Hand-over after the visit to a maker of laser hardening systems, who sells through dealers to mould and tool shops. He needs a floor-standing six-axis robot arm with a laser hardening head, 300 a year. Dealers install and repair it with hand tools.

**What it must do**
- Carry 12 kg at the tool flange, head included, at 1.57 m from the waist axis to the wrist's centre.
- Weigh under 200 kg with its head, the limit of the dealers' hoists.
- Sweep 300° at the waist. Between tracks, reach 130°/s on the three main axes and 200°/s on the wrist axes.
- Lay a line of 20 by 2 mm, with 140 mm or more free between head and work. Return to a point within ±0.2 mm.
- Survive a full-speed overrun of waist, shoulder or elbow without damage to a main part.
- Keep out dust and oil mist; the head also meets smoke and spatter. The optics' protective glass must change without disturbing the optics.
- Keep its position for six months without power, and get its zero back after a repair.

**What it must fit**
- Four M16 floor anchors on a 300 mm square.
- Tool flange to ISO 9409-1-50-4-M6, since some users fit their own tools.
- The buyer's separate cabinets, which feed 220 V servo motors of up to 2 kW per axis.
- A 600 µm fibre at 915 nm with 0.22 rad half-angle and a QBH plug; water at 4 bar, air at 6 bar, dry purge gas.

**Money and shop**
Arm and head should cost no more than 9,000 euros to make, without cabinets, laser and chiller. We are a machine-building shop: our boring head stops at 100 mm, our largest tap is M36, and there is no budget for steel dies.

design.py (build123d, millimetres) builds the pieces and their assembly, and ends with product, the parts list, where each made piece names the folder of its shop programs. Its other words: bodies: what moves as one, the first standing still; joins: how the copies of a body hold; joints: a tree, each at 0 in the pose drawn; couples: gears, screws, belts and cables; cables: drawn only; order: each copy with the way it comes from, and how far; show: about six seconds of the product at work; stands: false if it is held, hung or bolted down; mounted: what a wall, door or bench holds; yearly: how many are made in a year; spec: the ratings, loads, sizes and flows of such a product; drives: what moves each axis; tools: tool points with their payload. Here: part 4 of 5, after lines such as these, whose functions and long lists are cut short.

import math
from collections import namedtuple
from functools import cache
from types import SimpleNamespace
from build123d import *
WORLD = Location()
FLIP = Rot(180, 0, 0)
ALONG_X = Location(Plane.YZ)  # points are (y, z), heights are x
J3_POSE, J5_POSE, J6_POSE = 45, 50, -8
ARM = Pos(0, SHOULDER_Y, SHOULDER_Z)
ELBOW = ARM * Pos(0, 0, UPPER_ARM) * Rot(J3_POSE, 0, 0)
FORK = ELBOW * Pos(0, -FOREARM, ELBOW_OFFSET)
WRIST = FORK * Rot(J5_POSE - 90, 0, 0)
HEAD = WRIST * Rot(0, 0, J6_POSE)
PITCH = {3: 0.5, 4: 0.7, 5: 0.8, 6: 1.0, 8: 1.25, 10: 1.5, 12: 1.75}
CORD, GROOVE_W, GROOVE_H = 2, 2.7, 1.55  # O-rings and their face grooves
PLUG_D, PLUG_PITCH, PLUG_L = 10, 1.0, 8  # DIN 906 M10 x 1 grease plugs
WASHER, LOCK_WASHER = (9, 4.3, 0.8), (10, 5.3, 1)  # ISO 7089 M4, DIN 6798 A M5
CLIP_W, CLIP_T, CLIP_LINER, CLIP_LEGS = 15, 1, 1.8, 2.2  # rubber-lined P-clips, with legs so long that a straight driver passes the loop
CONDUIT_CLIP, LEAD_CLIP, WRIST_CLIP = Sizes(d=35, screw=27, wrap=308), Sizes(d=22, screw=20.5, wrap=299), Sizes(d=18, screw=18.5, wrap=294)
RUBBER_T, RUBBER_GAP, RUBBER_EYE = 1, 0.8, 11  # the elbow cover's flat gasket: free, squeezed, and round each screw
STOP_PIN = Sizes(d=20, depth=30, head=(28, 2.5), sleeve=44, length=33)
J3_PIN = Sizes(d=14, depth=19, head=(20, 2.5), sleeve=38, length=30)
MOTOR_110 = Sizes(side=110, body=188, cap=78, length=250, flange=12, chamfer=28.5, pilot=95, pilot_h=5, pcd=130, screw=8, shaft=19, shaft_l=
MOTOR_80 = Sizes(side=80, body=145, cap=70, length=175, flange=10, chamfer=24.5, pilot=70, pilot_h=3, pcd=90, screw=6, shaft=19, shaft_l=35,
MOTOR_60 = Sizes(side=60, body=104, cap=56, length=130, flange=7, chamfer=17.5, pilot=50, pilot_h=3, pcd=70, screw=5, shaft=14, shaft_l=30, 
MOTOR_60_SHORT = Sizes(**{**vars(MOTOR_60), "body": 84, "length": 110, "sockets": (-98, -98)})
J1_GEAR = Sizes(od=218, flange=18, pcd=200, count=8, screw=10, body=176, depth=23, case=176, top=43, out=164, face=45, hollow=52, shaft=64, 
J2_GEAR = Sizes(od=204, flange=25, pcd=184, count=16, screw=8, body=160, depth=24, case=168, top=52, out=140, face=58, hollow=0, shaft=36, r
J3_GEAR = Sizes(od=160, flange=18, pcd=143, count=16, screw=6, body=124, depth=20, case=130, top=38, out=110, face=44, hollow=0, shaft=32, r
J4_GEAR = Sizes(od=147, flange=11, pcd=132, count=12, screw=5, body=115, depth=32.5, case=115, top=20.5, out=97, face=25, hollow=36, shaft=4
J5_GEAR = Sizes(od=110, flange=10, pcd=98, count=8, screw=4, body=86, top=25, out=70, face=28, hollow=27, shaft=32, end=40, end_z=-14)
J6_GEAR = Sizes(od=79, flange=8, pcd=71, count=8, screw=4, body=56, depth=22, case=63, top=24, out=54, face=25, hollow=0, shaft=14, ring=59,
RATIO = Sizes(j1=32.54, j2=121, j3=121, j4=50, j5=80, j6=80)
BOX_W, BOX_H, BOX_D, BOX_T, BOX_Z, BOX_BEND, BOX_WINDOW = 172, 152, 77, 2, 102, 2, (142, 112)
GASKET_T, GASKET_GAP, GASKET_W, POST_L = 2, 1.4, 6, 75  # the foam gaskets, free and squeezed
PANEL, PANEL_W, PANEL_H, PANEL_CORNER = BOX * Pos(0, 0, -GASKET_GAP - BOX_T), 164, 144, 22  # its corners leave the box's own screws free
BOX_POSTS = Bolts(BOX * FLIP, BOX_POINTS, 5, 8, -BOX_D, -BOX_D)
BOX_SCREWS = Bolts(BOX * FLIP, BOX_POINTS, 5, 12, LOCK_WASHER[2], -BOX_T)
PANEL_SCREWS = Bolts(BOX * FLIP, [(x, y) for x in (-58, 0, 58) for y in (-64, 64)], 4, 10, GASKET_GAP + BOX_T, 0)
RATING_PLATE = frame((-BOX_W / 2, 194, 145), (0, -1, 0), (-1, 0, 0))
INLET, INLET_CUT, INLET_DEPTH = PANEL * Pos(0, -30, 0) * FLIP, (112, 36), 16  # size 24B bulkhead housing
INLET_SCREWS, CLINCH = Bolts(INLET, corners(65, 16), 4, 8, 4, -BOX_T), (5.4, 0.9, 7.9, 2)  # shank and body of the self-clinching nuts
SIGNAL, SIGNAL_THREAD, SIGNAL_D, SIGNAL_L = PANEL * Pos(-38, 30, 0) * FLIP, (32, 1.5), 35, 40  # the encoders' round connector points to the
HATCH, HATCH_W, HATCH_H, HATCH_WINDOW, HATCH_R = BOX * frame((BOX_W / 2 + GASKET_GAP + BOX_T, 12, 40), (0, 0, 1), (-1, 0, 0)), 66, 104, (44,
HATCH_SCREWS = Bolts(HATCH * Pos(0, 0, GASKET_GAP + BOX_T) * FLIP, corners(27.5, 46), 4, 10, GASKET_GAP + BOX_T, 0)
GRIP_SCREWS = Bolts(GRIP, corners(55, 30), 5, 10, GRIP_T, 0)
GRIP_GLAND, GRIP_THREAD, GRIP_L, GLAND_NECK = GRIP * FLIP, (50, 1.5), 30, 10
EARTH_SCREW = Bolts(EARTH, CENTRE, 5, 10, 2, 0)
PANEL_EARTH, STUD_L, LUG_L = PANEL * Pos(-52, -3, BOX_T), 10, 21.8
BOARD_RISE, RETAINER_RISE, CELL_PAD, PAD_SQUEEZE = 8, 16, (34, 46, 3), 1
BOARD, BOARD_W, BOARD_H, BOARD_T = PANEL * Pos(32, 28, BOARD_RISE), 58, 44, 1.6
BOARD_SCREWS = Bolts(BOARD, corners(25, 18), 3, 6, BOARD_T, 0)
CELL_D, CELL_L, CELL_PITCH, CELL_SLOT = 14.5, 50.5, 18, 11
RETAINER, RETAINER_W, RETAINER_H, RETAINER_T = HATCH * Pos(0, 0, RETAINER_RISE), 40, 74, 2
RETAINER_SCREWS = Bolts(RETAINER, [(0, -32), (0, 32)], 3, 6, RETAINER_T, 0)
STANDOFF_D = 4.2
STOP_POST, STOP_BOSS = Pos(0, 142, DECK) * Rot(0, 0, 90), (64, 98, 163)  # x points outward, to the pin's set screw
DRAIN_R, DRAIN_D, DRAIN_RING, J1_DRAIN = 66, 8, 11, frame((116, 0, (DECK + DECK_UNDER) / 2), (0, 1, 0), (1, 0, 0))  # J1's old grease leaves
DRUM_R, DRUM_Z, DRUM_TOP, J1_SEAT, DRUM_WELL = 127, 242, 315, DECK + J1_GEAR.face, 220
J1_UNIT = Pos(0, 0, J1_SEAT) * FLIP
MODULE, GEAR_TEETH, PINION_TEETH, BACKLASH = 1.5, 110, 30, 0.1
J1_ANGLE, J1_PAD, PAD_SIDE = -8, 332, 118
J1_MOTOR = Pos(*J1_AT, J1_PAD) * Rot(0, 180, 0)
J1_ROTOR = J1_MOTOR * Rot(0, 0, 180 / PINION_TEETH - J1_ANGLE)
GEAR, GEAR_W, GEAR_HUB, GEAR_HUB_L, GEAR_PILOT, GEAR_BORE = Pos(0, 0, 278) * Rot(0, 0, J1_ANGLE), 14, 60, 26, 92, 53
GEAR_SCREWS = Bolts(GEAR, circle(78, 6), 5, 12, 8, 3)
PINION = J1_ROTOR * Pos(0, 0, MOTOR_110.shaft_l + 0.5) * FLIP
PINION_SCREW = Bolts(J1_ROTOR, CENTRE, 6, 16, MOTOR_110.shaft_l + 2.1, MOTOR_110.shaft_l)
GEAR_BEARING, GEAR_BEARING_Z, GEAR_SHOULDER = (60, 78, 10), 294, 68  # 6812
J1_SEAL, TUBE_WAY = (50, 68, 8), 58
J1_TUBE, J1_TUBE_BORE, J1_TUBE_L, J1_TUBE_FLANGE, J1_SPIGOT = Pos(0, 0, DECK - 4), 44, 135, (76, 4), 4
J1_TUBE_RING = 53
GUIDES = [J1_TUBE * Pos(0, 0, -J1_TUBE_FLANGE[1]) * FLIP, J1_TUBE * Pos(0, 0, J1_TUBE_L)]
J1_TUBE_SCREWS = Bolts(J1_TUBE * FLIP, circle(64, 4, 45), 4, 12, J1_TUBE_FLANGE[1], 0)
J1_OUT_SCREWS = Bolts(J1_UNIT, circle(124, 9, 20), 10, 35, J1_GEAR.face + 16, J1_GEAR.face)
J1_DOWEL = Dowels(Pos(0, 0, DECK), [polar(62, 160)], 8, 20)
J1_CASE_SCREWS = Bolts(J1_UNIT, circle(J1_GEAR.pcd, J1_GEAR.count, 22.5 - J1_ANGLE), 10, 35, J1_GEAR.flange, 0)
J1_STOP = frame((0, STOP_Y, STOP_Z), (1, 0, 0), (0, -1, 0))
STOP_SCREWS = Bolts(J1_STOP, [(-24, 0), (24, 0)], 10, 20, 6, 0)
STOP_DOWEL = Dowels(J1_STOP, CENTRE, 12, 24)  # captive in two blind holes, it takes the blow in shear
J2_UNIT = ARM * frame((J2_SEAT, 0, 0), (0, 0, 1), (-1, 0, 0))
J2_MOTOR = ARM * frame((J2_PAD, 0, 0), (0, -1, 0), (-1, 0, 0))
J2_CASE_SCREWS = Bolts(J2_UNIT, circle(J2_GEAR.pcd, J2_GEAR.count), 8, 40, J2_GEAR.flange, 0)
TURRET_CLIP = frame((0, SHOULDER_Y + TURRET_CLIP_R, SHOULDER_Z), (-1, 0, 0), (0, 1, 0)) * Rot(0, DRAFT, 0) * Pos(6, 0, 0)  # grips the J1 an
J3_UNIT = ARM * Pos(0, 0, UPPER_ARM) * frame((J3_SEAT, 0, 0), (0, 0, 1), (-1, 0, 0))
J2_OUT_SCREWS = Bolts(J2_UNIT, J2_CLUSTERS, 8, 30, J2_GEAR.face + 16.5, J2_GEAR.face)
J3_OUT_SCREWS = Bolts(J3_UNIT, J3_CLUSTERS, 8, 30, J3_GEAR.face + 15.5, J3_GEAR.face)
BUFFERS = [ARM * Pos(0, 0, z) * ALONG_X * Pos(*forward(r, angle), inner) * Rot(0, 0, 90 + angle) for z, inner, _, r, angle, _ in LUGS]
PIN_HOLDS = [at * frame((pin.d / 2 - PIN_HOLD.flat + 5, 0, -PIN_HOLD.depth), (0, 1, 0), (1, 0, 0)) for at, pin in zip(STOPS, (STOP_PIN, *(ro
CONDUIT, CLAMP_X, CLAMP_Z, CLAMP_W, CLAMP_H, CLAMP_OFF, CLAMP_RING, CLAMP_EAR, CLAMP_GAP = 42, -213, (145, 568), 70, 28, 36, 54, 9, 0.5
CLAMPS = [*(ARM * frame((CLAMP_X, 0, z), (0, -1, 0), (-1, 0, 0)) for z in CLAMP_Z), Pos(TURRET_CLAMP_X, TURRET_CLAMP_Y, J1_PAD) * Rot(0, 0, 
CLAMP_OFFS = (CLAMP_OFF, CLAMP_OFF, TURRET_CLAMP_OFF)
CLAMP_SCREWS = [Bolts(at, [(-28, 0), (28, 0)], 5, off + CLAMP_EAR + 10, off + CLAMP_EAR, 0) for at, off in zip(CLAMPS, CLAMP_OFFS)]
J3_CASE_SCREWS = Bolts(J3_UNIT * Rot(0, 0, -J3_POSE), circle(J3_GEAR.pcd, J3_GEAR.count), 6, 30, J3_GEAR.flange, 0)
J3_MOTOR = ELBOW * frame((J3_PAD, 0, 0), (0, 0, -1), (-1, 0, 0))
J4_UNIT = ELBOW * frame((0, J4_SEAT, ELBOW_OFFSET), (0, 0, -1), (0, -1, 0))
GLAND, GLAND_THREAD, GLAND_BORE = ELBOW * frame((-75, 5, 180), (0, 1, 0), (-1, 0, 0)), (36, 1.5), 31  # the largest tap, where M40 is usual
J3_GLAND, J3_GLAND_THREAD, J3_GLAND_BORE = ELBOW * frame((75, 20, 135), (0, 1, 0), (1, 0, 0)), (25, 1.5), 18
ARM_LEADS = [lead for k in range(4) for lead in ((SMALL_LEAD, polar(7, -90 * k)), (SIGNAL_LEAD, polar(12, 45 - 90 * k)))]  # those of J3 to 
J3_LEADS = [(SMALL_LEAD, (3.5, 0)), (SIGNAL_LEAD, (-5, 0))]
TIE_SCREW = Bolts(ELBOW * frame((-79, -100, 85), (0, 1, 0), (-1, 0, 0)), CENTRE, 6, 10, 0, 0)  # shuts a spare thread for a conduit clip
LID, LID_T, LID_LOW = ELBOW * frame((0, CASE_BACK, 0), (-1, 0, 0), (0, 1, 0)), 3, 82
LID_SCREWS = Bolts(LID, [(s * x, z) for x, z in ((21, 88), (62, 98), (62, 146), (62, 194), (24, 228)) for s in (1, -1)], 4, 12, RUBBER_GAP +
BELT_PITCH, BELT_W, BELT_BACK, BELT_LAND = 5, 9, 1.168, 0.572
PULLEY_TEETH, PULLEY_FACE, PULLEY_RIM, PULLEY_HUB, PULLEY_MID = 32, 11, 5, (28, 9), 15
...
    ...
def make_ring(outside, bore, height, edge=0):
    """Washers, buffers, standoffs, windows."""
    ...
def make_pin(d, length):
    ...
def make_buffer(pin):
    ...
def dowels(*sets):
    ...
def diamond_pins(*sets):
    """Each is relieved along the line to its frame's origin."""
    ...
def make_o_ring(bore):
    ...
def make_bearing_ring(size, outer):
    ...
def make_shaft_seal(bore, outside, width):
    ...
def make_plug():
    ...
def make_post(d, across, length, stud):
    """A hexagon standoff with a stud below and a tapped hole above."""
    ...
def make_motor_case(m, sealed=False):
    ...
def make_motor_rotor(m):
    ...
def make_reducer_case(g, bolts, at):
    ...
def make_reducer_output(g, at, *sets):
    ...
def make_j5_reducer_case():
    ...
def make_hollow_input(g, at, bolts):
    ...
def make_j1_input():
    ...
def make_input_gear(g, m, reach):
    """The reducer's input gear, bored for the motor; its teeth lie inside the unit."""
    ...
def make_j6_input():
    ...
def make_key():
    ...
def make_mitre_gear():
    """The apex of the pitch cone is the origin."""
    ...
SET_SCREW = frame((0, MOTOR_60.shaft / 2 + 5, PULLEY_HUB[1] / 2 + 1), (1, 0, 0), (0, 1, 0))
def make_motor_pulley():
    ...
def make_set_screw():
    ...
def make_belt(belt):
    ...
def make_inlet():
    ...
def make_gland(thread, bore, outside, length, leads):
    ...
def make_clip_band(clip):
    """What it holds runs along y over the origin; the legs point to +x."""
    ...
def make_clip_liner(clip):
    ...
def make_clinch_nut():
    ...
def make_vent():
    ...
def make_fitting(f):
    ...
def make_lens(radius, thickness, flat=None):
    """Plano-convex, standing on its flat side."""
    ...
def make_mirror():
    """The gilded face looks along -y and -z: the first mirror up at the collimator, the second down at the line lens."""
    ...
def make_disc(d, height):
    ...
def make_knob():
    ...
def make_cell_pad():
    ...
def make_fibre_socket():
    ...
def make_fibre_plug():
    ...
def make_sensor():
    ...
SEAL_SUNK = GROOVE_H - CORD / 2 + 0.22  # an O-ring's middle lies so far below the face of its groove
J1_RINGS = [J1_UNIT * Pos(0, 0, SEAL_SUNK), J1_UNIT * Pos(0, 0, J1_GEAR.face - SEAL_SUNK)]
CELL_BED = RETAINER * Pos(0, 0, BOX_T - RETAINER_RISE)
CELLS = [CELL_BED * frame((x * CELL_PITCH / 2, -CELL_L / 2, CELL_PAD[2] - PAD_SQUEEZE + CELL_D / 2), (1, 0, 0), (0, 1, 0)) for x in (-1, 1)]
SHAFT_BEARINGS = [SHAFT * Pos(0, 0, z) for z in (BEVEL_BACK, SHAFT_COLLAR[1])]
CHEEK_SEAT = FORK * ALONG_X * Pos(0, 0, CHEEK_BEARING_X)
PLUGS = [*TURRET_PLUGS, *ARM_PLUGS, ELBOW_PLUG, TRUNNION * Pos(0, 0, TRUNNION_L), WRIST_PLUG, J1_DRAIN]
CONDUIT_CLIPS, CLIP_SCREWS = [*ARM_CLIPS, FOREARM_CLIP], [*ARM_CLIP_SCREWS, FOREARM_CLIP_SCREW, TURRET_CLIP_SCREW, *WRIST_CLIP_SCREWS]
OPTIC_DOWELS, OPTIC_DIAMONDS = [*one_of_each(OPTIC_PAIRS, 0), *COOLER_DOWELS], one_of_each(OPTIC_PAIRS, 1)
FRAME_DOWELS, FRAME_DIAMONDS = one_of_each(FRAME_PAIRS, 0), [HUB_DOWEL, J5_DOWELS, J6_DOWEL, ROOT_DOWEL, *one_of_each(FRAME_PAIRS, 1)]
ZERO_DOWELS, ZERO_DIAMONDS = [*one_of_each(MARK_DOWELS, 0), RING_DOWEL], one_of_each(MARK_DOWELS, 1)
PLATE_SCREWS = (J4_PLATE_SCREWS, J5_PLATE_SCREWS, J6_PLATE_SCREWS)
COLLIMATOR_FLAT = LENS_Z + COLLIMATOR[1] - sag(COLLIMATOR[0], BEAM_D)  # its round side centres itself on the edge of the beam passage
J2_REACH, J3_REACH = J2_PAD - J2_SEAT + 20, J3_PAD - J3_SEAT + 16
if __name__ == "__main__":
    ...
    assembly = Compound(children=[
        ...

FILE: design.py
        RATING_PLATE * make_rating_plate(),  # Rating plate-1
        PANEL * make_connector_panel(),  # Connector panel-1
        PANEL * Pos(0, 0, BOX_T) * make_panel_gasket(),  # Panel gasket-1
        *screws(PANEL_SCREWS),  # Panel screw
        INLET * make_inlet(),  # Harness connector-1
        *[at * FLIP * make_clinch_nut() for at in heads(INLET_SCREWS, INLET_SCREWS.head + BOX_T)],  # Connector nut
        *screws(INLET_SCREWS),  # Connector screw
        *[at * make_ring(STANDOFF_D, 3, BOARD_RISE) for at in heads(BOARD_SCREWS, BOARD_T + BOARD_RISE)],  # Board standoff
        BOARD * make_battery_board(),  # Battery board-1
        *screws(BOARD_SCREWS),  # Board screw
        HATCH * make_battery_cover(),  # Battery cover-1
        HATCH * Pos(0, 0, BOX_T) * make_battery_gasket(),  # Battery gasket-1
        *[at * FLIP * make_clinch_nut() for at in heads(HATCH_SCREWS, HATCH_SCREWS.head + BOX_T)],  # Battery cover nut
        *screws(HATCH_SCREWS),  # Battery cover screw
        *[at * make_ring(STANDOFF_D, 3, RETAINER_RISE) for at in heads(RETAINER_SCREWS, RETAINER_T + RETAINER_RISE)],  # Retainer standoff
        CELL_BED * make_cell_pad(),  # Cell pad-1
        *[at * make_disc(CELL_D, CELL_L) for at in CELLS],  # Encoder cell
        RETAINER * make_cell_retainer(),  # Cell retainer-1
        *screws(RETAINER_SCREWS),  # Retainer screw
        *[at * make_stop_pin() for at in (STOP_POST, *BUFFERS[:2])],  # Stop pin
        STOP_POST * make_buffer(STOP_PIN),  # J1 buffer-1

        J1_UNIT * make_reducer_case(J1_GEAR, J1_CASE_SCREWS, J1_UNIT),  # J1 reducer case-1
        J1_UNIT * make_reducer_output(J1_GEAR, J1_UNIT, J1_OUT_SCREWS, J1_TUBE_SCREWS, J1_DOWEL),  # J1 reducer carrier-1
        GEAR * make_j1_input(),  # J1 reducer input-1
        J1_RINGS[0] * make_o_ring(J1_GEAR.ring),  # J1 case seal-1
        J1_RINGS[1] * make_o_ring(J1_GEAR.face_ring),  # J1 face seal-1
        *screws(J1_CASE_SCREWS),  # J1 case screw
        *screws(J1_OUT_SCREWS),  # J1 carrier screw
        *diamond_pins(J1_DOWEL),  # J1 dowel
        J1_RINGS[1] * Pos(DRAIN_R, 0, 0) * make_o_ring(DRAIN_RING),  # Drain seal-1
        J1_TUBE * make_j1_cable_tube(),  # J1 cable tube-1
        *[at * make_cable_guide() for at in GUIDES],  # Cable guide
        J1_TUBE * Pos(0, 0, SEAL_SUNK) * make_o_ring(J1_TUBE_RING),  # Tube flange seal-1
        *screws(J1_TUBE_SCREWS),  # J1 tube screw
        GEAR * make_centre_gear(),  # Centre gear-1
        *screws(GEAR_SCREWS),  # Centre gear screw
        Pos(0, 0, GEAR_BEARING_Z) * make_bearing_ring(GEAR_BEARING, False),  # Gear bearing inner ring-1
        Pos(0, 0, GEAR_BEARING_Z) * make_bearing_ring(GEAR_BEARING, True),  # Gear bearing outer ring-1
        WORLD * make_turret(),  # Turret-1
        Pos(0, 0, J1_PAD - J1_SEAL[2]) * make_shaft_seal(*J1_SEAL),  # Tube seal-1
        J1_STOP * make_j1_stop(),  # J1 stop-1
        *screws(STOP_SCREWS),  # Stop screw
        *dowels(STOP_DOWEL),  # Stop dowel
        *[at * make_motor_case(MOTOR_110, True) for at in (J1_MOTOR, J2_MOTOR)],  # Large motor
        *[at * make_motor_rotor(MOTOR_110) for at in (J1_ROTOR, J2_MOTOR)],  # Large rotor
        *[at * Pos(0, 0, -SEAL_SUNK) * make_o_ring(MOTOR_110.pilot + 3) for at in (J1_MOTOR, J2_MOTOR)],  # Large motor seal
        *screws(J1_MOTOR_SCREWS),  # J1 motor screw
        PINION * make_pinion(),  # Pinion-1
        J1_ROTOR * Pos(0, 0, MOTOR_110.shaft_l + 0.5) * make_ring(24, 6.6, 1.6),  # Pinion washer-1
        *screws(PINION_SCREW),  # Pinion screw

        J2_UNIT * make_reducer_case(J2_GEAR, J2_CASE_SCREWS, J2_UNIT),  # J2 reducer case-1
        J2_UNIT * make_reducer_output(J2_GEAR, J2_UNIT, J2_OUT_SCREWS),  # J2 reducer output-1
        J2_MOTOR * make_input_gear(J2_GEAR, MOTOR_110, J2_REACH),  # J2 input gear-1
        J2_UNIT * Pos(0, 0, SEAL_SUNK) * make_o_ring(J2_GEAR.ring),  # J2 case seal-1
        J2_UNIT * Pos(0, 0, J2_GEAR.face - SEAL_SUNK) * make_o_ring(J2_GEAR.face_ring),  # J2 face seal-1
        *screws(J2_INPUT_SCREW),  # J2 input screw
        *screws(J2_MOTOR_SCREWS),  # J2 motor screw
        *screws(J2_CASE_SCREWS),  # J2 case screw
        ARM * make_upper_arm(),  # Upper arm-1
        *screws(J2_OUT_SCREWS),  # J2 arm screw
        *[at * make_buffer(STOP_PIN) for at in BUFFERS[:2]],  # Stop buffer
        BUFFERS[2] * make_j3_stop_pin(),  # J3 stop pin-1
        BUFFERS[2] * make_buffer(J3_PIN),  # J3 buffer-1
        *[at * make_set_screw() for at in PIN_HOLDS],  # Pin set screw
        *[at * make_clamp_saddle() for at in CLAMPS[:2]],  # Clamp saddle
        CLAMPS[2] * make_turret_saddle(),  # Turret saddle-1
        *[at * Pos(0, 0, off - CLAMP_OFF) * make_clamp_cap() for at, off in zip(CLAMPS, CLAMP_OFFS)],  # Clamp cap
        *screws(*CLAMP_SCREWS[:2]),  # Clamp screw
        *screws(CLAMP_SCREWS[2]),  # Turret clamp screw
        TURRET_CLIP * make_clip_band(LEAD_CLIP),  # Lead clip-1
        TURRET_CLIP * make_clip_liner(LEAD_CLIP),  # Lead clip liner-1
        *[at * make_plug() for at in PLUGS],  # Grease plug

        J3_UNIT * Rot(0, 0, -J3_POSE) * make_reducer_case(J3_GEAR, J3_CASE_SCREWS, J3_CASE_SCREWS.frame),  # J3 reducer case-1
        J3_UNIT * make_reducer_output(J3_GEAR, J3_UNIT, J3_OUT_SCREWS),  # J3 reducer output-1
        J3_MOTOR * make_input_gear(J3_GEAR, MOTOR_80, J3_REACH),  # J3 input gear-1
        J3_UNIT * Pos(0, 0, SEAL_SUNK) * make_o_ring(J3_GEAR.ring),  # J3 case seal-1
        J3_UNIT * Pos(0, 0, J3_GEAR.face - SEAL_SUNK) * make_o_ring(J3_GEAR.face_ring),  # J3 face seal-1
        *screws(J3_OUT_SCREWS),  # J3 arm screw
        *screws(J3_CASE_SCREWS),  # J3 case screw
        ELBOW * make_elbow_housing(),  # Elbow housing-1
        J3_MOTOR * make_motor_case(MOTOR_80, True),  # J3 motor-1
        J3_MOTOR * make_motor_rotor(MOTOR_80),  # J3 rotor-1
        J3_MOTOR * Pos(0, 0, -SEAL_SUNK) * make_o_ring(MOTOR_80.pilot + 3),  # J3 motor seal-1
        *screws(J3_INPUT_SCREW),  # J3 input screw
        *screws(J3_MOTOR_SCREWS),  # J3 motor screw
        GLAND * make_gland(GLAND_THREAD[0], GLAND_BORE, CONDUIT + 7, 30, ARM_LEADS),  # Conduit gland-1
        J3_GLAND * make_gland(J3_GLAND_THREAD[0], J3_GLAND_BORE, 30, 18, J3_LEADS),  # J3 cable gland-1
        LID * make_elbow_gasket(),  # Elbow gasket-1
        LID * Pos(0, 0, RUBBER_GAP) * make_elbow_cover(),  # Elbow cover-1
        *screws(LID_SCREWS),  # Elbow cover screw
        *screws(TIE_SCREW),  # Tie screw

        J4_MOTOR * Rot(0, 0, 180) * make_motor_case(MOTOR_60),  # Small motor-1
        J4_ROTOR * make_motor_rotor(MOTOR_60),  # Small rotor-1
        J5_MOTOR * make_motor_case(MOTOR_60),  # Small motor-2
        J5_ROTOR * make_motor_rotor(MOTOR_60),  # Small rotor-2
        J6_MOTOR * make_motor_case(MOTOR_60_SHORT),  # J6 motor-1
        J6_ROTOR * make_motor_rotor(MOTOR_60_SHORT),  # J6 rotor-1
        *[at * make_motor_plate() for at in (J4_MOTOR, J5_MOTOR, J6_MOTOR)],  # Motor plate
        *[at * make_motor_pulley() for at in MOTOR_PULLEYS],  # Motor pulley
        *[at * SET_SCREW * make_set_screw() for at in MOTOR_PULLEYS],  # Pulley set screw
        *[at * make_ring(*WASHER) for b in PLATE_SCREWS for at in heads(b, WASHER[2])],  # Plate washer
        *screws(J4_MOTOR_SCREWS),  # J4 motor screw
        *screws(J4_PLATE_SCREWS),  # J4 plate screw
        J4_MOTOR * Pos(0, 0, J4_BELT.height) * make_belt(J4_BELT),  # J4 belt-1
        J4_PULLEY * make_j4_pulley(),  # J4 pulley-1
        *screws(J4_PULLEY_SCREWS),  # J4 pulley screw
        J4_UNIT * make_reducer_case(J4_GEAR, J4_CASE_SCREWS, J4_UNIT),  # J4 reducer case-1
        J4_UNIT * make_reducer_output(J4_GEAR, J4_UNIT, J4_OUT_SCREWS, HUB_DOWEL),  # J4 reducer output-1
        J4_INPUT * make_hollow_input(J4_GEAR, J4_INPUT, J4_PULLEY_SCREWS),  # J4 reducer input-1
        *screws(J4_CASE_SCREWS),  # J4 case screw
        RING * make_j4_ring(),  # J4 ring-1
        *screws(RING_SCREWS),  # Ring screw
        HUB * make_j4_hub(),  # J4 hub-1
        *screws(J4_OUT_SCREWS),  # J4 hub screw
        J4_TUBE * make_j4_cable_tube(),  # J4 cable tube-1
        *screws(J4_TUBE_SCREWS),  # J4 tube screw

        FORK * make_forearm(),  # Forearm-1
        *screws(ROOT_SCREWS),  # Forearm screw
        *screws(J5_MOTOR_SCREWS),  # J5 motor screw
        *screws(J6_MOTOR_SCREWS),  # J6 motor screw
        *screws(J5_PLATE_SCREWS),  # J5 plate screw
        *screws(J6_PLATE_SCREWS),  # J6 plate screw
        J5_MOTOR * Pos(0, 0, J5_BELT.height) * make_belt(J5_BELT),  # J5 belt-1
        J6_MOTOR * Pos(0, 0, J6_BELT.height) * make_belt(J6_BELT),  # J6 belt-1
        *[at * make_cover_gasket() for at in COVER_GASKETS],  # Cover gasket
        BELT_COVER * make_belt_cover(),  # Belt cover-1
        *screws(BELT_COVER_SCREWS),  # Belt cover screw
        CHEEK_COVER * make_cheek_cover(),  # Cheek cover-1
        *screws(CHEEK_COVER_SCREWS),  # Cheek cover screw

        PORT * Pos(0, 0, -PORT_POCKET[2]) * make_port_gasket(),  # Port gasket-1
        PORT * make_port_plate(),  # Port plate-1
        *screws(PORT_SCREWS),  # Port screw
        *[at * make_clip_band(CONDUIT_CLIP) for at in CONDUIT_CLIPS],  # Conduit clip
        *[at * make_clip_liner(CONDUIT_CLIP) for at in CONDUIT_CLIPS],  # Conduit clip liner
        *[at * make_clip_band(WRIST_CLIP) for at in WRIST_CLIPS],  # Wrist lead clip
        *[at * make_clip_liner(WRIST_CLIP) for at in WRIST_CLIPS],  # Wrist lead clip liner
        *screws(*CLIP_SCREWS),  # Clip screw
        J5_UNIT * make_j5_reducer_case(),  # J5 reducer case-1
        J5_OUTPUT * make_reducer_output(J5_GEAR, J5_OUTPUT, J5_OUT_SCREWS, J5_DOWELS),  # J5 reducer output-1
        J5_INPUT * make_hollow_input(J5_GEAR, J5_INPUT, J5_PULLEY_SCREWS),  # J5 reducer input-1
        *screws(J5_CASE_SCREWS),  # J5 case screw
        J5_PULLEY * make_j5_pulley(),  # J5 pulley-1
        *screws(J5_PULLEY_SCREWS),  # J5 pulley screw

        WRIST * make_wrist_body(),  # Wrist body-1
        SLEEVE * make_bevel_sleeve(),  # Bevel sleeve-1
        SLEEVE * Pos(0, 0, WRIST_SEAL_Z + WRIST_SEAL[2]) * FLIP * make_shaft_seal(*WRIST_SEAL),  # Wrist seal-1
        *screws(J5_OUT_SCREWS),  # J5 output screw
        *[at * make_bearing_ring(SHAFT_BEARING, False) for at in SHAFT_BEARINGS],  # Shaft bearing inner ring
        *[at * make_bearing_ring(SHAFT_BEARING, True) for at in SHAFT_BEARINGS],  # Shaft bearing outer ring
        SHAFT * make_bevel_shaft(),  # Bevel shaft-1
        *[SHAFT * Pos(0, 0, z) * make_key() for z in SHAFT_KEYS],  # Shaft key
        J6_PULLEY * make_j6_pulley(),  # J6 pulley-1
        *[at * make_mitre_gear() for at in (SHAFT, J6_BEVEL)],  # Mitre gear
        *[at * make_ring(12, 4.3, WASHER_T) for b in (*BEVEL_SCREWS, J6_PULLEY_SCREW) for at in heads(b, WASHER_T)],  # End washer
        *screws(*BEVEL_SCREWS, J6_PULLEY_SCREW),  # End screw
        CHEEK_SEAT * make_bearing_ring(CHEEK_BEARING, False),  # Cheek bearing inner ring-1
        CHEEK_SEAT * make_bearing_ring(CHEEK_BEARING, True),  # Cheek bearing outer ring-1
        TRUNNION * make_trunnion(),  # Trunnion-1
        *screws(TRUNNION_SCREWS),  # Trunnion screw
        J6_UNIT * make_reducer_case(J6_GEAR, J6_CASE_SCREWS, J6_UNIT),  # J6 reducer case-1
        J6_UNIT * Rot(0, 0, -J6_POSE) * make_reducer_output(J6_GEAR, J6_UNIT * Rot(0, 0, -J6_POSE), J6_OUT_SCREWS, J6_DOWEL),  # J6 reducer output-1
        J6_BEVEL * make_j6_input(),  # J6 reducer input-1
        J6_UNIT * Pos(0, 0, SEAL_SUNK) * make_o_ring(J6_GEAR.ring),  # J6 case seal-1
        *screws(J6_CASE_SCREWS),  # J6 case screw
        TOOL * make_tool_flange(),  # Tool flange-1
        *screws(J6_OUT_SCREWS),  # Flange screw
        *dowels(*FRAME_DOWELS),  # Dowel
        *diamond_pins(*FRAME_DIAMONDS),  # Diamond dowel
        *[at * make_zero_mark() for at in MARKS],  # Zero mark
        *screws(*MARK_SCREWS),  # Mark screw
        *dowels(*ZERO_DOWELS),  # Mark dowel
        *diamond_pins(*ZERO_DIAMONDS),  # Mark diamond dowel

        TOOL * Pos(TOOL_PCD / 2, 0, TOOL_L - 6) * make_pin(TOOL_DOWEL, 12),  # Flange dowel-1
        HEAD * make_offset_plate(),  # Offset plate-1
        *screws(TOOL_SCREWS),  # Bracket screw
        HEAD * make_upright(),  # Upright-1
        *screws(UPRIGHT_SCREWS),  # Upright screw
        HEAD * make_head_body(),  # Head body-1
        *screws(BODY_SCREWS),  # Head screw
        *[at * make_mirror() for at in MIRRORS],  # Mirror
        *[at * make_mirror_cooler() for at in MIRRORS],  # Mirror cooler
        *[at * Pos(0, 0, SEAL_SUNK) * make_o_ring(MIRROR_RING) for at in MIRRORS],  # Mirror seal
        *[at * Pos(0, 0, CHAMBER_RING_Z) * make_o_ring(CHAMBER_RING) for at in MIRRORS],  # Chamber seal
        *[at * Pos(GAS_Y, 0, SEAL_SUNK) * make_o_ring(GAS_RING) for at in MIRRORS],  # Gas seal
        *[at * make_set_screw() for at in GAS_PLUGS],  # Gas plug
        *dowels(*OPTIC_DOWELS),  # Optic dowel
        *diamond_pins(*OPTIC_DIAMONDS),  # Optic diamond dowel
        *screws(*MIRROR_SCREWS),  # Mirror screw
        *screws(*COOLER_SCREWS),  # Cooler screw
        TOP * make_lens_block(),  # Lens block-1
        *screws(TOP_SCREWS),  # Lens block screw
        TOP * Pos(0, 0, COLLIMATOR_FLAT) * FLIP * make_lens(*COLLIMATOR),  # Collimator lens-1
        BARREL * Pos(0, 0, -BARREL_SPIGOT - 0.75) * make_o_ring(LENS_D - 2 * CORD),  # Lens ring-1
        BARREL * make_collimator_barrel(),  # Collimator barrel-1
        *screws(BARREL_SCREWS),  # Barrel screw
        BARREL * Pos(0, 0, BARREL_L) * make_fibre_socket(),  # Fibre socket-1
        FIBRE_PLUG * make_fibre_plug(),  # Fibre plug-1
        SENSOR * make_sensor(),  # Stray light sensor-1
        VENT * make_vent(),  # Purge vent-1
        EXIT * make_window_block(),  # Window block-1
        EXIT * Pos(0, 0, LINE_LENS_Z) * FLIP * make_lens(*LINE_LENS, LENS_FLAT),  # Line lens-1
        EXIT * Pos(0, 0, SEAL_SUNK) * make_o_ring(LENS_D - 2 * CORD),  # Lens ring-2
        DRAWER * make_window_drawer(),  # Window drawer-1
        DRAWER * Pos(0, 0, WINDOW_Z) * make_disc(LENS_D, WINDOW_T),  # Protective window-1
        DRAWER * Pos(0, 0, WINDOW_Z + WINDOW_T) * make_ring(LENS_D + 0.18, BEAM_D, KEEPER_T, 0.4),  # Window keeper-1
        DRAWER * Pos(0, 0, SEAL_SUNK + DRAWER_PLAY / 2) * make_o_ring(WINDOW_RING - 1),  # Window ring-1
        *[at * make_knob() for at in heads(KNOBS)],  # Drawer knob
        *screws(DRAWER_SCREWS),  # Drawer screw
        EXIT * make_nose_block(),  # Nose block-1
        *screws(NOSE_SCREWS),  # Nose screw
        KNIFE * make_air_knife(),  # Air knife-1
        KNIFE * make_jet_lip(),  # Jet lip-1
        *screws(KNIFE_SCREWS),  # Knife screw
        KNIFE_PORT * make_fitting(AIR_FITTING),  # Air fitting-1
        *[at * make_post(4, 7, SHIELD_POST_L, SHIELD_POSTS.length) for at in heads(SHIELD_POSTS)],  # Shield post
        SHIELD * make_spatter_shield(),  # Spatter shield-1
        *screws(SHIELD_SCREWS),  # Shield screw
        *[at * make_fitting(FITTING) for at in FITTINGS],  # Hose fitting
    ])


# ================================================================ product
ORANGE, BLACK, SILVER, RED = "#f57d14 paint", "#141416 paint", "aluminium", "#9c1a2b anodised aluminium"
DYED_BLACK = "#141416 anodised aluminium"
IRON, CAST_ALU, ALU, SHEET_ALU, C45, GEAR_STEEL = "ductile iron", "aluminium A356", "aluminium 6061-T6", "aluminium 5052-H32", "steel C45", "case-hardening steel 16MnCr5"
MADE = {
    "Base": (IRON, BLACK), "Turret": (IRON, ORANGE), "Upper arm": (IRON, ORANGE), "Elbow housing": (CAST_ALU, ORANGE), "Forearm": (CAST_ALU, ORANGE),
    "Wrist body": (CAST_ALU, ORANGE), "Belt cover": (CAST_ALU, BLACK), "Cheek cover": (CAST_ALU, ORANGE),
    "Connector box": ("steel DC01", BLACK), "Connector panel": ("steel DC01", BLACK), "Cell retainer": ("acetal (POM)", "white plastic"), "Rating plate": (SHEET_ALU, "aluminium"),
    "Battery board": ("FR4", "green plastic"), "Motor plate": ("mild steel S235", "zinc steel"), "Elbow cover": (SHEET_ALU, ORANGE), "Port plate": (SHEET_ALU, ORANGE),
    "J1 cable tube": (C45, "blackened steel"), "J4 cable tube": ("acetal (POM)", "white plastic"), "Centre gear": (GEAR_STEEL, "steel"), "Pinion": (GEAR_STEEL, "steel"),
    "J1 stop": (C45, ORANGE), "Clamp saddle": ("acetal (POM)", "black plastic"), "Clamp cap": ("acetal (POM)", "black plastic"), "Zero mark": (ALU, DYED_BLACK),
    "J4 ring": (ALU, ORANGE), "J4 hub": (ALU, ORANGE), "J4 pulley": (ALU, "aluminium"), "J5 pulley": (ALU, "aluminium"), "J6 pulley": (ALU, "aluminium"),
    "Bevel sleeve": (C45, "blackened steel"), "Bevel shaft": (C45, "blackened steel"), "Trunnion": (ALU, "aluminium"), "Tool flange": (C45, ORANGE),
    "Offset plate": (ALU, SILVER), "Upright": (ALU, SILVER), "Head body": (ALU, RED), "Jet lip": (ALU, SILVER), "Mirror cooler": ("brass C360", "brass"),
    "Lens block": (ALU, SILVER), "Collimator barrel": (ALU, DYED_BLACK), "Window block": (ALU, SILVER), "Window drawer": (ALU, RED), "Nose block": (ALU, SILVER),
    "Air knife": (ALU, SILVER), "Spatter shield": ("copper", "copper"),
    "Stop pin": (C45, "blackened steel"), "Cable guide": ("acetal (POM)", "white plastic"), "Turret saddle": ("acetal (POM)", "black plastic"),
    "Gland plate": ("steel DC01", "zinc steel"), "Box gasket": ("foam", "black rubber"), "Panel gasket": ("foam", "black rubber"),
    "J3 stop pin": (C45, "blackened steel"), "Battery cover": ("steel DC01", BLACK), "Battery gasket": ("foam", "black rubber"), "Port gasket": ("foam", "black rubber"),
    "Cover gasket": ("foam", "black rubber"), "Elbow gasket": ("rubber NBR", "black rubber"),
}
# ISO 4762 in class 12.9; the bright ones are stainless. All go in with thread locker; flanges of grease rooms that have no O-ring get liquid sealant. Neither is listed as a join
SCREWS = {
    "Panel screw": [PANEL_SCREWS], "Connector screw": [INLET_SCREWS], "Board screw": [BOARD_SCREWS], "Retainer screw": [RETAINER_SCREWS], "Box screw": [BOX_SCREWS],
    "J1 case screw": [J1_CASE_SCREWS], "J1 carrier screw": [J1_OUT_SCREWS], "J1 tube screw": [J1_TUBE_SCREWS], "Centre gear screw": [GEAR_SCREWS], "Stop screw": [STOP_SCREWS],
    "J1 motor screw": [J1_MOTOR_SCREWS], "Pinion screw": [PINION_SCREW], "J2 input screw": [J2_INPUT_SCREW], "J2 motor screw": [J2_MOTOR_SCREWS], "J2 case screw": [J2_CASE_SCREWS],
    "J2 arm screw": [J2_OUT_SCREWS], "Clamp screw": CLAMP_SCREWS[:2], "J3 arm screw": [J3_OUT_SCREWS],
    "J3 case screw": [J3_CASE_SCREWS], "J3 input screw": [J3_INPUT_SCREW], "J3 motor screw": [J3_MOTOR_SCREWS], "Elbow cover screw": [LID_SCREWS], "J4 motor screw": [J4_MOTOR_SCREWS],
    "J4 plate screw": [J4_PLATE_SCREWS], "J4 pulley screw": [J4_PULLEY_SCREWS], "J4 case screw": [J4_CASE_SCREWS], "Ring screw": [RING_SCREWS], "J4 hub screw": [J4_OUT_SCREWS],
    "J4 tube screw": [J4_TUBE_SCREWS], "Forearm screw": [ROOT_SCREWS], "J5 motor screw": [J5_MOTOR_SCREWS], "J6 motor screw": [J6_MOTOR_SCREWS], "J5 plate screw": [J5_PLATE_SCREWS],
    "J6 plate screw": [J6_PLATE_SCREWS], "Belt cover screw": [BELT_COVER_SCREWS], "Cheek cover screw": [CHEEK_COVER_SCREWS], "Port screw": [PORT_SCREWS], "J5 case screw": [J5_CASE_SCREWS],
    "J5 pulley screw": [J5_PULLEY_SCREWS], "J5 output screw": [J5_OUT_SCREWS], "End screw": [*BEVEL_SCREWS, J6_PULLEY_SCREW], "Trunnion screw": [TRUNNION_SCREWS],
    "J6 case screw": [J6_CASE_SCREWS], "Flange screw": [J6_OUT_SCREWS], "Mark screw": MARK_SCREWS, "Bracket screw": [TOOL_SCREWS], "Upright screw": [UPRIGHT_SCREWS],
    "Head screw": [BODY_SCREWS], "Mirror screw": MIRROR_SCREWS, "Cooler screw": COOLER_SCREWS, "Lens block screw": [TOP_SCREWS], "Barrel screw": [BARREL_SCREWS],
    "Drawer screw": [DRAWER_SCREWS], "Nose screw": [NOSE_SCREWS], "Knife screw": [KNIFE_SCREWS], "Shield screw": [SHIELD_SCREWS], "Earth screw": [EARTH_SCREW], "Clip screw": CLIP_SCREWS,
    "Gland plate screw": [GRIP_SCREWS], "Turret clamp screw": CLAMP_SCREWS[2:], "Tie screw": [TIE_SCREW], "Battery cover screw": [HATCH_SCREWS],
}
# each set of dowels, and the copy that it is pressed into
DIAMONDS = {"J1 dowel": [J1_DOWEL], "Diamond dowel": FRAME_DIAMONDS, "Optic diamond dowel": OPTIC_DIAMONDS, "Mark diamond dowel": ZERO_DIAMONDS}
DOWELS = {"Stop dowel": [STOP_DOWEL], "Dowel": FRAME_DOWELS, "Optic dowel": OPTIC_DOWELS, "Mark dowel": ZERO_DOWELS, **DIAMONDS}
OPTIC_SEATS, MARK_SEATS = ["Mirror cooler-1", "Mirror cooler-2", "Head body-1", "Head body-1"], ["J4 ring-1", "Forearm-1", "Wrist body-1", "Wrist body-1"]
DOWEL_SEATS = {"J1 dowel": ["Base-1"], "Stop dowel": ["Turret-1"], "Dowel": ["Offset plate-1", "Head body-1"],
               "Diamond dowel": ["J4 hub-1", "Wrist body-1", "Tool flange-1", "J4 hub-1", "Offset plate-1", "Head body-1"], "Optic diamond dowel": OPTIC_SEATS,
               "Optic dowel": OPTIC_SEATS + OPTIC_SEATS[:2], "Mark dowel": [*MARK_SEATS, "Elbow housing-1"], "Mark diamond dowel": MARK_SEATS}
SETS = {**SCREWS, **DOWELS}
PAINTED_OVER = ("J2 case screw", "J2 arm screw", "J3 arm screw", "J3 case screw", "Ring screw", "Forearm screw", "J6 case screw", "Stop screw", "Port screw", "Cheek cover screw", "Elbow cover screw", "Tie screw")
BRIGHT = ("Bracket screw", "Upright screw", "Head screw", "Mirror screw", "Cooler screw", "Drawer screw", "Nose screw", "Knife screw", "Shield screw", "Mark screw")
O_RINGS = {"J1 case seal": J1_GEAR.ring, "J1 face seal": J1_GEAR.face_ring, "Large motor seal": MOTOR_110.pilot + 3, "J2 case seal": J2_GEAR.ring, "J2 face seal": J2_GEAR.face_ring,
           "J3 case seal": J3_GEAR.ring, "J3 face seal": J3_GEAR.face_ring, "J3 motor seal": MOTOR_80.pilot + 3, "Mirror seal": MIRROR_RING, "Gas seal": GAS_RING,
           "Tube flange seal": J1_TUBE_RING, "J6 case seal": J6_GEAR.ring, "Lens ring": LENS_D - 2 * CORD, "Window ring": WINDOW_RING - 1, "Drain seal": DRAIN_RING, "Chamber seal": CHAMBER_RING}


def spot(at, point=(0, 0, 0)):
    return [round(v, 3) + 0.0 for v in (at * Pos(*point)).position]


def heading(at, way=(0, 0, 1)):
    return [round(v, 6) + 0.0 for v in ((at * Pos(*way)).position - at.position).normalized()]


def thread(male, d, z0, z1, at=WORLD, point=(0, 0), pitch=None):
    return {"male": male, "d": d, "pitch": pitch or PITCH[d], "from": spot(at, (*point, z0)), "to": spot(at, (*point, z1))}


def threads(piece, *sets, floor=None):
    return [thread(False, b.d, b.face, tip(b) if floor is None else floor, local(b.frame, piece), p) for b in sets for p in b.points]


def unit(name, grams, finish="steel", material="steel", tapped_holes=None):
    return {"bought": name, "grams": grams, "finish": finish, "material": material, **({"threads": tapped_holes} if tapped_holes else {})}


def servo(case, rotor, m, rating, grams, more=""):
    name = f"AC servo motor {m.side} frame {rating} 220 V with shaft seal, 24 V holding brake and absolute encoder{more}"
    return {case: unit(name, grams[0], BLACK, "aluminium"), rotor: unit(name, grams[1], tapped_holes=m.end and [thread(False, m.end, m.shaft_l, m.shaft_l - 19)])}


def bearing(name, size, grams):
    return {f"{name} {side} ring": unit(size, g) for side, g in zip(("inner", "outer"), grams)}


def buffer_unit(pin, grams, finish):
    return unit(f"polyurethane buffer sleeve {pin.sleeve} x {pin.d} x {pin.length}, 92 Shore A", grams, finish, "TPU")


def p_clip(name, clip, grams):
    bought = f"long-legged retaining clamp DIN 3016 for {clip.d} mm, steel band {CLIP_W} wide with EPDM liner, for M6"
    return {name: unit(bought, grams[0], "blackened steel"), f"{name} liner": unit(bought, grams[1], "black rubber", "rubber EPDM")}


J1_NAME, J2_NAME, J3_NAME = (f"cycloidal reducer {kind} ratio {ratio} with angular main bearings" for kind, ratio in (("hollow 490 N m", RATIO.j1), ("784 N m", RATIO.j2), ("412 N m", RATIO.j3)))
J4_NAME, J5_NAME, J6_NAME = (f"strain wave reducer unit {kind} ratio {ratio} with crossed roller bearing" for kind, ratio in (("hollow size 32", RATIO.j4), ("short hollow size 25", RATIO.j5), ("high torque size 17", RATIO.j6)))
J6_OUTPUT = J6_UNIT * Rot(0, 0, -J6_POSE)
PIECES = {
    **{name: {"folder": name.lower().replace(" ", "_"), "material": material, "finish": finish} for name, (material, finish) in MADE.items()},
    **{name: {"bought": f"ISO4762 M{b.d}x{b.length}", "finish": ORANGE if name in PAINTED_OVER else "stainless steel" if name in BRIGHT else "blackened steel"} for name, (b, *_) in SCREWS.items()},
    **{name: {"bought": f"ORING {bore}x{CORD}", "material": "rubber FKM"} for name, bore in O_RINGS.items()},
    **servo("Large motor", "Large rotor", MOTOR_110, "2 kW 7.6 N m 2500 rpm (3000 at most)", (6500, 2000)),
    **servo("J3 motor", "J3 rotor", MOTOR_80, "1 kW 3.2 N m 3000 rpm", (2900, 900)),
    **servo("Small motor", "Small rotor", MOTOR_60, "400 W 1.27 N m 3000 rpm", (1350, 350), ", sockets to the rear"),
    **servo("J6 motor", "J6 rotor", MOTOR_60_SHORT, "200 W 0.64 N m 3000 rpm (5000 at most)", (1050, 250), ", sockets to the rear"),
    "J1 reducer case": unit(J1_NAME, 7400), "J1 reducer carrier": unit(J1_NAME, 5600, tapped_holes=threads(J1_UNIT, J1_OUT_SCREWS, J1_TUBE_SCREWS)),
    "J1 reducer input": unit(J1_NAME, 500, tapped_holes=threads(GEAR, GEAR_SCREWS)),
    "J2 reducer case": unit(J2_NAME, 7400, ORANGE), "J2 reducer output": unit(J2_NAME, 5300, tapped_holes=threads(J2_UNIT, J2_OUT_SCREWS)), "J2 input gear": unit(J2_NAME, 900),
    "J3 reducer case": unit(J3_NAME, 3700, ORANGE), "J3 reducer output": unit(J3_NAME, 2600, tapped_holes=threads(J3_UNIT, J3_OUT_SCREWS)), "J3 input gear": unit(J3_NAME, 350),
    "J4 reducer case": unit(J4_NAME, 3060), "J4 reducer output": unit(J4_NAME, 900, tapped_holes=threads(J4_UNIT, J4_OUT_SCREWS)),

    "J4 reducer input": unit(J4_NAME, 400, tapped_holes=threads(J4_INPUT, J4_PULLEY_SCREWS, floor=PULLEY_PILOT - 6.5)),
    "J5 reducer case": unit(J5_NAME, 850), "J5 reducer output": unit(J5_NAME, 500, tapped_holes=threads(J5_OUTPUT, J5_OUT_SCREWS)),
    "J5 reducer input": unit(J5_NAME, 100, tapped_holes=threads(J5_INPUT, J5_PULLEY_SCREWS, floor=PULLEY_PILOT - 6.5)),
    "J6 reducer case": unit(J6_NAME, 520, ORANGE), "J6 reducer output": unit(J6_NAME, 290, tapped_holes=threads(J6_OUTPUT, J6_OUT_SCREWS)),
    "J6 reducer input": unit(J6_NAME, 70, tapped_holes=threads(J6_BEVEL, BEVEL_SCREWS[1])),
    **bearing("Gear bearing", "thin section ball bearing 6812, 60 x 78 x 10", (45, 60)),
    **bearing("Cheek bearing", "sealed thin section ball bearing 6816, 80 x 100 x 10", (65, 85)),
    **bearing("Shaft bearing", "sealed thin section ball bearing 6800 2RS, 10 x 19 x 5", (2, 3.5)),
    **{f"J{k} belt": unit(f"timing belt HTD {belt.teeth * BELT_PITCH}-5M-{BELT_W}", round(belt.teeth * 0.17), "black rubber", "rubber CR") for k, belt in ((4, J4_BELT), (5, J5_BELT), (6, J6_BELT))},
    "Motor pulley": unit(f"timing pulley HTD {PULLEY_TEETH}-5M-{BELT_W}, bore 14 with keyway", 65, "aluminium", "aluminium", [thread(False, 4, 2, -5, SET_SCREW)]),
    "Pulley set screw": {"bought": "ISO4026 M4x5"}, "Pin set screw": {"bought": "ISO4026 M4x5"}, "Gas plug": {"bought": "ISO4026 M4x5", "finish": "stainless steel"},
    "Mitre gear": unit(f"hardened mitre gear module {MODULE}, {BEVEL_TEETH} teeth, bore 10 with keyway", 35),
    "Shaft key": unit("parallel key DIN 6885 A 3x3x10", 0.7),
    "End washer": unit("large washer ISO 7093 M4", 1), "Pinion washer": unit("shaft end washer 6.6 x 24 x 1.6", 5),
    "Tube seal": unit("rotary shaft seal 50x68x8", 25, "black rubber", "rubber NBR"),
    "Wrist seal": unit("rotary shaft seal 12x16x3, FKM", 1, "brown rubber", "rubber FKM"),
    "J1 buffer": buffer_unit(STOP_PIN, 48, "black plastic"), "Stop buffer": buffer_unit(STOP_PIN, 48, "black plastic"), "J3 buffer": buffer_unit(J3_PIN, 35, "#d9601a plastic"),
    "Plate washer": {"bought": "ISO7089 M4"}, **{name: {"bought": "CLINCH M4"} for name in ("Connector nut", "Panel nut", "Battery cover nut")},
    **{name: unit("serrated lock washer DIN 6798 A M5", 0.3, "zinc steel") for name in ("Earth washer", "Box washer")},
    "Earth lug": unit("insulated cable lug M5 for 4 mm2", 2, "yellow plastic", "copper"), "Earth stud": {"bought": f"STUD M5x{STUD_L}"}, "Earth nut": {"bought": "ISO4032 M5"},
    "Grease plug": unit("screw plug DIN 906 M10x1", 4, "zinc steel", tapped_holes=[thread(True, PLUG_D, 0, -PLUG_L, pitch=PLUG_PITCH)]),
    "Box post": unit("hexagon standoff M5 x 75, male and female", 30, "zinc steel", tapped_holes=[thread(True, 5, 0, -BOX_POSTS.length), thread(False, 5, POST_L, POST_L - 12)]),
    "Shield post": unit("hexagon standoff M4 x 20, male and female", 6, "brass", "brass", [thread(True, 4, 0, -SHIELD_POSTS.length), thread(False, 4, SHIELD_POST_L, SHIELD_POST_L - 9.6)]),
    "Board standoff": {"bought": f"STANDOFF M3x{BOARD_RISE}"}, "Retainer standoff": {"bought": f"STANDOFF M3x{RETAINER_RISE}"},
    "Cell pad": unit("self-adhesive foam pad 34 x 46 x 3", 1, "black rubber", "foam"),
    "Harness connector": unit("heavy duty connector size 24B, bulkhead housing with two latches and power and brake modules 500 V 40 A", 380, "dark grey paint", "aluminium"),
    "Encoder cell": unit("primary lithium thionyl chloride cell ER14505 3.6 V 2.4 Ah with a plug lead of 200 mm", 19, "#5a3c96 plastic"),
    "Conduit gland": unit("conduit fitting M36x1.5 for 42 mm corrugated conduit, with a slit insert for eight cables", 50, "black plastic", "PA6", [thread(True, GLAND_THREAD[0], 0, -GLAND_NECK, pitch=GLAND_THREAD[1])]),
    "Signal connector": unit("sealed circular panel connector M32x1.5, 48 contacts 60 V 3 A", 60, "black plastic", "PA6", [thread(True, SIGNAL_THREAD[0], 0, -GLAND_NECK, pitch=SIGNAL_THREAD[1])]),
    "Breather": unit("membrane breather M32x1.5, IP66", 22, "black plastic", "PA6", [thread(True, SIGNAL_THREAD[0], 0, -GLAND_NECK, pitch=SIGNAL_THREAD[1])]),
    **{name: unit("lock nut M32x1.5", 4, "black plastic", "PA6", [thread(False, SIGNAL_THREAD[0], 0, 7, pitch=SIGNAL_THREAD[1])]) for name in ("Signal nut", "Breather nut")},
    "Harness gland": unit("cable gland M50x1.5 with a slit insert for twelve cables", 70, "black plastic", "PA6", [thread(True, GRIP_THREAD[0], 0, -GLAND_NECK, pitch=GRIP_THREAD[1])]),
    "Gland nut": unit("lock nut M50x1.5", 8, "black plastic", "PA6", [thread(False, GRIP_THREAD[0], 0, 7, pitch=GRIP_THREAD[1])]),
    **p_clip("Conduit clip", CONDUIT_CLIP, (18.4, 4.7)), **p_clip("Lead clip", LEAD_CLIP, (13, 3)), **p_clip("Wrist lead clip", WRIST_CLIP, (11.5, 2.4)),
    "J3 cable gland": unit("cable gland M25x1.5 with a slit insert for two cables", 18, "black plastic", "PA6", [thread(True, J3_GLAND_THREAD[0], 0, -GLAND_NECK, pitch=J3_GLAND_THREAD[1])]),
    "Flange dowel": {"bought": "ISO2338 6x12"},
    **{name: {"bought": f"ISO2338 {pins.d}x{pins.length}"} for name, (pins, *_) in DOWELS.items() if pins is not STOP_DOWEL and name not in DIAMONDS},
    **{name: unit(f"hardened diamond locating pin without collar, {pins.d} x {pins.length}, shank m6, head f7", round(0.0053 * pins.d ** 2 * pins.length, 1)) for name, (pins, *_) in DIAMONDS.items()},
    "Stop dowel": unit(f"hardened dowel pin {STOP_DOWEL.d} m6 x {STOP_DOWEL.length}, steel, ISO 8734", 21),
    "Drawer knob": unit(f"pull knob M3, {KNOB_D} x {KNOB_L}", 3, "stainless steel", "stainless steel", [thread(True, KNOBS.d, 0, -KNOBS.length)]),
    "Window keeper": unit("spring-energised PTFE ring 50 x 44 x 4 for a protective window", 4, "white plastic", "PTFE"),
    "Mirror": unit("water-cooled copper fold mirror 50 mm, 45 degrees, diamond-machined flat to 0.1 um and 3 nm rms, gold-coated for 915 nm", 690, "gold", "copper", threads(MIRRORS[0], MIRROR_SCREWS[0])),
    "Collimator lens": unit("fused silica asphere 50 mm, f 80, coated for 915 nm", 31, "clear", "glass"),
    "Line lens": unit("fused silica homogeniser lens 50 mm with a flat, f 250, for a line of 20 mm, coated for 915 nm", 15, "clear", "glass"),  # the lenslets on its flat side are microns deep
    "Purge vent": unit("sintered bronze vent M5", 2, "brass", "brass", [thread(True, FITTING.thread, 0, -FITTING.length)]),
    "Protective window": unit("fused silica protective window 50 x 2, coated for 915 nm", 9, "clear", "glass"),
    "Fibre socket": unit("QBH bayonet fibre connector, socket and water-cooled cable end", 330, "#3a3c40 paint", "stainless steel", [thread(True, SOCKET_THREAD[0], 0, -9, pitch=SOCKET_THREAD[1])]),
    "Fibre plug": unit("QBH bayonet fibre connector, socket and water-cooled cable end", 80, "stainless steel", "stainless steel"),
    "Stray light sensor": unit("photodiode stray light sensor 24 V, M5 nose", 15, "black plastic", "aluminium", [thread(True, FITTING.thread, 0, -5)]),
    "Hose fitting": unit("push-in elbow M5 for 6 mm tube", 12, "chrome", "brass", [thread(True, FITTING.thread, 0, -FITTING.length)]),
    "Air fitting": unit("push-in elbow G1/8 for 8 mm tube", 24, "chrome", "brass", [thread(True, AIR_FITTING.thread, 0, -AIR_FITTING.length, pitch=AIR_FITTING.pitch)]),
}


def copies(name, only=None):
    """The screws or dowels of a name, or of one of its sets."""
    owners = [k for k, bolts in enumerate(SETS[name]) for _ in bolts.points]
    return [f"{name}-{n}" for n, k in enumerate(owners, 1) if only in (None, k)]


def names(*items):
    """A screw's name stands for all its copies, (name, k) for those of a set, any other bare name for its one copy."""
    out = []
    for item in items:
        out += copies(*item) if isinstance(item, tuple) else copies(item) if item in SETS else [f"{item}-1"] if item in PIECES else [item]
    return out


def numbered(name, *numbers):
    return [f"{name}-{n}" for n in numbers]


def plate_washers(k):
    return numbered("Plate washer", *range(4 * k - 15, 4 * k - 11))


BODIES = {
    "base": names("Base"),
    "turret": names("Turret", "J1 reducer case", "J1 case seal", "J1 case screw", "Gear bearing outer ring", "Tube seal", "J1 stop", "Stop screw", *numbered("Large motor", 1, 2), *numbered("Large motor seal", 1, 2),
                    "J1 motor screw", "J2 motor screw", "J2 reducer case", "J2 case seal", "J2 case screw", *numbered("Grease plug", 1, 2, 3), "Turret saddle", "Clamp cap-3", "Turret clamp screw",
                    "Stop dowel", "Lead clip", "Lead clip liner", ("Clip screw", 3)),
    "J1 input": names("J1 reducer input", "Centre gear", "Centre gear screw", "Gear bearing inner ring"),
    "J1 rotor": names("Large rotor-1", "Pinion", "Pinion washer", "Pinion screw"),
    "upper arm": names("Upper arm", "J2 reducer output", "J2 face seal", "J2 arm screw", *numbered("Stop buffer", 1, 2), *numbered("Stop pin", 2, 3), *numbered("Pin set screw", 2, 3, 4), "J3 buffer", "J3 stop pin", *numbered("Clamp saddle", 1, 2), *numbered("Clamp cap", 1, 2),
                       "Clamp screw", *numbered("Grease plug", 4, 5), "J3 reducer output", "J3 face seal", "J3 arm screw",
                       *numbered("Conduit clip", 1, 2), *numbered("Conduit clip liner", 1, 2), ("Clip screw", 0), ("Clip screw", 1)),
    "J2 rotor": names("Large rotor-2", "J2 input gear", "J2 input screw"),
    "elbow": names("Elbow housing", "J3 reducer case", "J3 case seal", "J3 case screw", "J3 motor", "J3 motor seal", "J3 motor screw", "Conduit gland", "J3 cable gland", "Elbow cover", "Elbow cover screw", "Grease plug-6", *plate_washers(4),
                   "Small motor-1", "Motor plate-1", "J4 motor screw", "J4 plate screw", "J4 belt", "J4 reducer case", "J4 case screw", "J4 ring", "Ring screw", "Zero mark-1", ("Mark screw", 0), "Tie screw",
                   "Elbow gasket", "Wrist lead clip-1", "Wrist lead clip liner-1", ("Clip screw", 4), ("Mark dowel", 0), ("Mark diamond dowel", 0), ("Mark dowel", 4)),
    "J3 rotor": names("J3 rotor", "J3 input gear", "J3 input screw"),
    "J4 rotor": names("Small rotor-1", "Motor pulley-1", "Pulley set screw-1"),
    "J4 input": names("J4 reducer input", "J4 pulley", "J4 pulley screw"),
    "forearm": names("Forearm", "J4 reducer output", "J4 hub", "J4 hub screw", "J4 cable tube", "J4 tube screw", "Forearm screw", "Small motor-2", "J6 motor", *numbered("Motor plate", 2, 3), "J5 motor screw", "J6 motor screw",
                     "J5 plate screw", "J6 plate screw", "J5 belt", "J6 belt", "Belt cover", "Belt cover screw", "Cheek cover", "Cheek cover screw", "Port plate", "Port screw", "J5 reducer case", "J5 case screw",
                     *plate_washers(5), *plate_washers(6), "Conduit clip-3", "Conduit clip liner-3", ("Clip screw", 2), ("Diamond dowel", 0), "Cheek bearing outer ring", "Zero mark-2", ("Mark screw", 1),
                     *numbered("Cover gasket", 1, 2), "Port gasket", "Wrist lead clip-2", "Wrist lead clip liner-2", ("Clip screw", 5), ("Diamond dowel", 3), ("Mark dowel", 1), ("Mark diamond dowel", 1)),
    "J5 rotor": names("Small rotor-2", "Motor pulley-2", "Pulley set screw-2"),
    "J5 input": names("J5 reducer input", "J5 pulley", "J5 pulley screw"),
    "J6 rotor": names("J6 rotor", "Motor pulley-3", "Pulley set screw-3"),
    "wrist": names("Wrist body", "J5 reducer output", "Bevel sleeve", "J5 output screw", *numbered("Shaft bearing outer ring", 1, 2), "Cheek bearing inner ring", "Trunnion", "Trunnion screw", *numbered("Grease plug", 7, 8), "Wrist seal",
                   "J6 reducer case", "J6 case seal", "J6 case screw", *numbered("Zero mark", 3, 4), ("Mark screw", 2), ("Mark screw", 3), ("Diamond dowel", 1),
                   *((name, k) for name in ("Mark dowel", "Mark diamond dowel") for k in (2, 3))),
    "J6 shaft": names("Bevel shaft", *numbered("Shaft key", 1, 2), *numbered("Shaft bearing inner ring", 1, 2), "J6 pulley", "Mitre gear-1", *numbered("End washer", 1, 3), *numbered("End screw", 1, 3)),
    "J6 input": names("J6 reducer input", "Mitre gear-2", "End washer-2", "End screw-2"),
    "head": names("J6 reducer output", "Tool flange", "Flange screw", "Flange dowel", "Offset plate", "Bracket screw", "Upright", "Upright screw", "Head body", "Head screw", *(("Diamond dowel", k) for k in (2, 4, 5)), "Dowel", "Optic dowel", "Optic diamond dowel",
                  *(f"{name}-{k}" for name in ("Mirror", "Mirror cooler", "Mirror seal", "Chamber seal", "Gas seal", "Gas plug", "Lens ring", "Drawer knob", "Shield post") for k in (1, 2)), "Mirror screw", "Cooler screw", "Lens block", "Lens block screw", "Collimator lens",
                  "Line lens", "Purge vent", "Collimator barrel", "Barrel screw", "Fibre socket", "Fibre plug", "Stray light sensor", "Window block", "Window drawer", "Protective window", "Window keeper", "Window ring", "Drawer screw",
                  "Nose block", "Nose screw", "Air knife", "Jet lip", "Air fitting", "Knife screw", "Spatter shield", "Shield screw", *numbered("Hose fitting", *range(1, len(FITTINGS) + 1))),
}


def hinge(name, on, moves, at, span=None):
    return {"name": name, "type": "hinge", "on": on, "moves": moves, "at": spot(at), "axis": heading(at), **({"range": list(span)} if span else {})}


# The ranges are the bare arm's. Buffers stand beyond both ends of J1, J2 and J3; the ends of J4 to J6 are the controller's alone.
# With this head and its conduit fitted, the controller keeps J4 within 120 degrees of straight, and ties J5 to J6. The head and its hoses then stay 10 mm off the forearm,
# and so do fibre and hoses for 200 mm straight out of the plug; the conduit's loop clears wrist and forearm with bends of 120 mm radius or more.
# From the straight wrist, J5 counted downward:   J6 from -105 to -75: J5 from 45 to 115;   J6 from -75 to 15: J5 from -10 to 110;
#                                                 J6 from 15 to 60: J5 from -90 to 95;      J6 from 60 to 120: J5 from -90 to 5.
JOINTS = [
    hinge("J1", "base", "turret", Pos(0, 0, J1_SEAT), (-165, 165)),
    hinge("J2", "turret", "upper arm", J2_UNIT * FLIP, (-70, 140)),
    hinge("J3", "upper arm", "elbow", J3_UNIT * FLIP, (-80 - J3_POSE, 75 - J3_POSE)),
    hinge("J4", "elbow", "forearm", J4_UNIT, (-180, 180)),
    hinge("J5", "forearm", "wrist", FORK * ALONG_X, (-115 - J5_POSE, 115 - J5_POSE)),
    hinge("J6", "wrist", "head", J6_UNIT * FLIP, (-360 - J6_POSE, 360 - J6_POSE)),
    *(hinge(body, on, body, at) for body, on, at in (
        ("J1 input", "turret", GEAR), ("J1 rotor", "turret", J1_MOTOR * FLIP), ("J2 rotor", "turret", J2_MOTOR * FLIP), ("J3 rotor", "elbow", J3_MOTOR * FLIP),
        ("J4 input", "elbow", J4_PULLEY * FLIP), ("J4 rotor", "elbow", J4_MOTOR), ("J5 input", "forearm", J5_PULLEY * FLIP), ("J5 rotor", "forearm", J5_MOTOR * FLIP),
        ("J6 input", "wrist", J6_UNIT * FLIP), ("J6 shaft", "wrist", J6_PULLEY * FLIP), ("J6 rotor", "forearm", J6_MOTOR * FLIP))),
]
COUPLES = [
    {"follows": "J1 input", "drive": "J1", "ratio": -RATIO.j1, "between": names("J1 reducer input", "J1 reducer carrier"), "unit": True},
    {"follows": "J1 rotor", "drive": "J1 input", "ratio": -GEAR_TEETH / PINION_TEETH, "between": names("Pinion", "Centre gear")},
    {"follows": "J2 rotor", "drive": "J2", "ratio": RATIO.j2, "between": names("J2 input gear", "J2 reducer output"), "unit": True},
    {"follows": "J3 rotor", "drive": "J3", "ratio": -RATIO.j3, "between": names("J3 input gear", "J3 reducer output"), "unit": True},
    {"follows": "J4 input", "drive": "J4", "ratio": -RATIO.j4, "between": names("J4 reducer input", "J4 reducer output"), "unit": True},
    {"follows": "J4 rotor", "drive": "J4 input", "between": names("Motor pulley-1", "J4 pulley"), "belt": "J4 belt-1"},
    {"follows": "J5 input", "drive": "J5", "ratio": -RATIO.j5, "between": names("J5 reducer input", "J5 reducer output"), "unit": True},
    {"follows": "J5 rotor", "drive": "J5 input", "between": names("Motor pulley-2", "J5 pulley"), "belt": "J5 belt-1"},
    {"follows": "J6 input", "drive": "J6", "ratio": -RATIO.j6, "between": names("J6 reducer input", "J6 reducer output"), "unit": True},
    {"follows": "J6 shaft", "drive": "J6 input", "ratio": -1, "between": names("Mitre gear-1", "Mitre gear-2")},
    {"follows": "J6 rotor", "drive": "J6 shaft", "between": names("Motor pulley-3", "J6 pulley"), "belt": "J6 belt-1"},  # this motor also turns by J5's angle, which the controller adds
]


def servo_drive(joint, case, rotor, torque, rpm, ratio, efficiency, rated, peak, **more):
    """The lesser of the reducer's rating and the motor's torque through its gearing; for starts and stops the motor gives three times as much."""
    through = torque * ratio * efficiency
    return {"joint": joint, "by": names(case, rotor), "rated": min(rated, int(through)), "peak": min(peak, int(3 * through)), "speed": int(6 * rpm / ratio), "brake": True, **more}
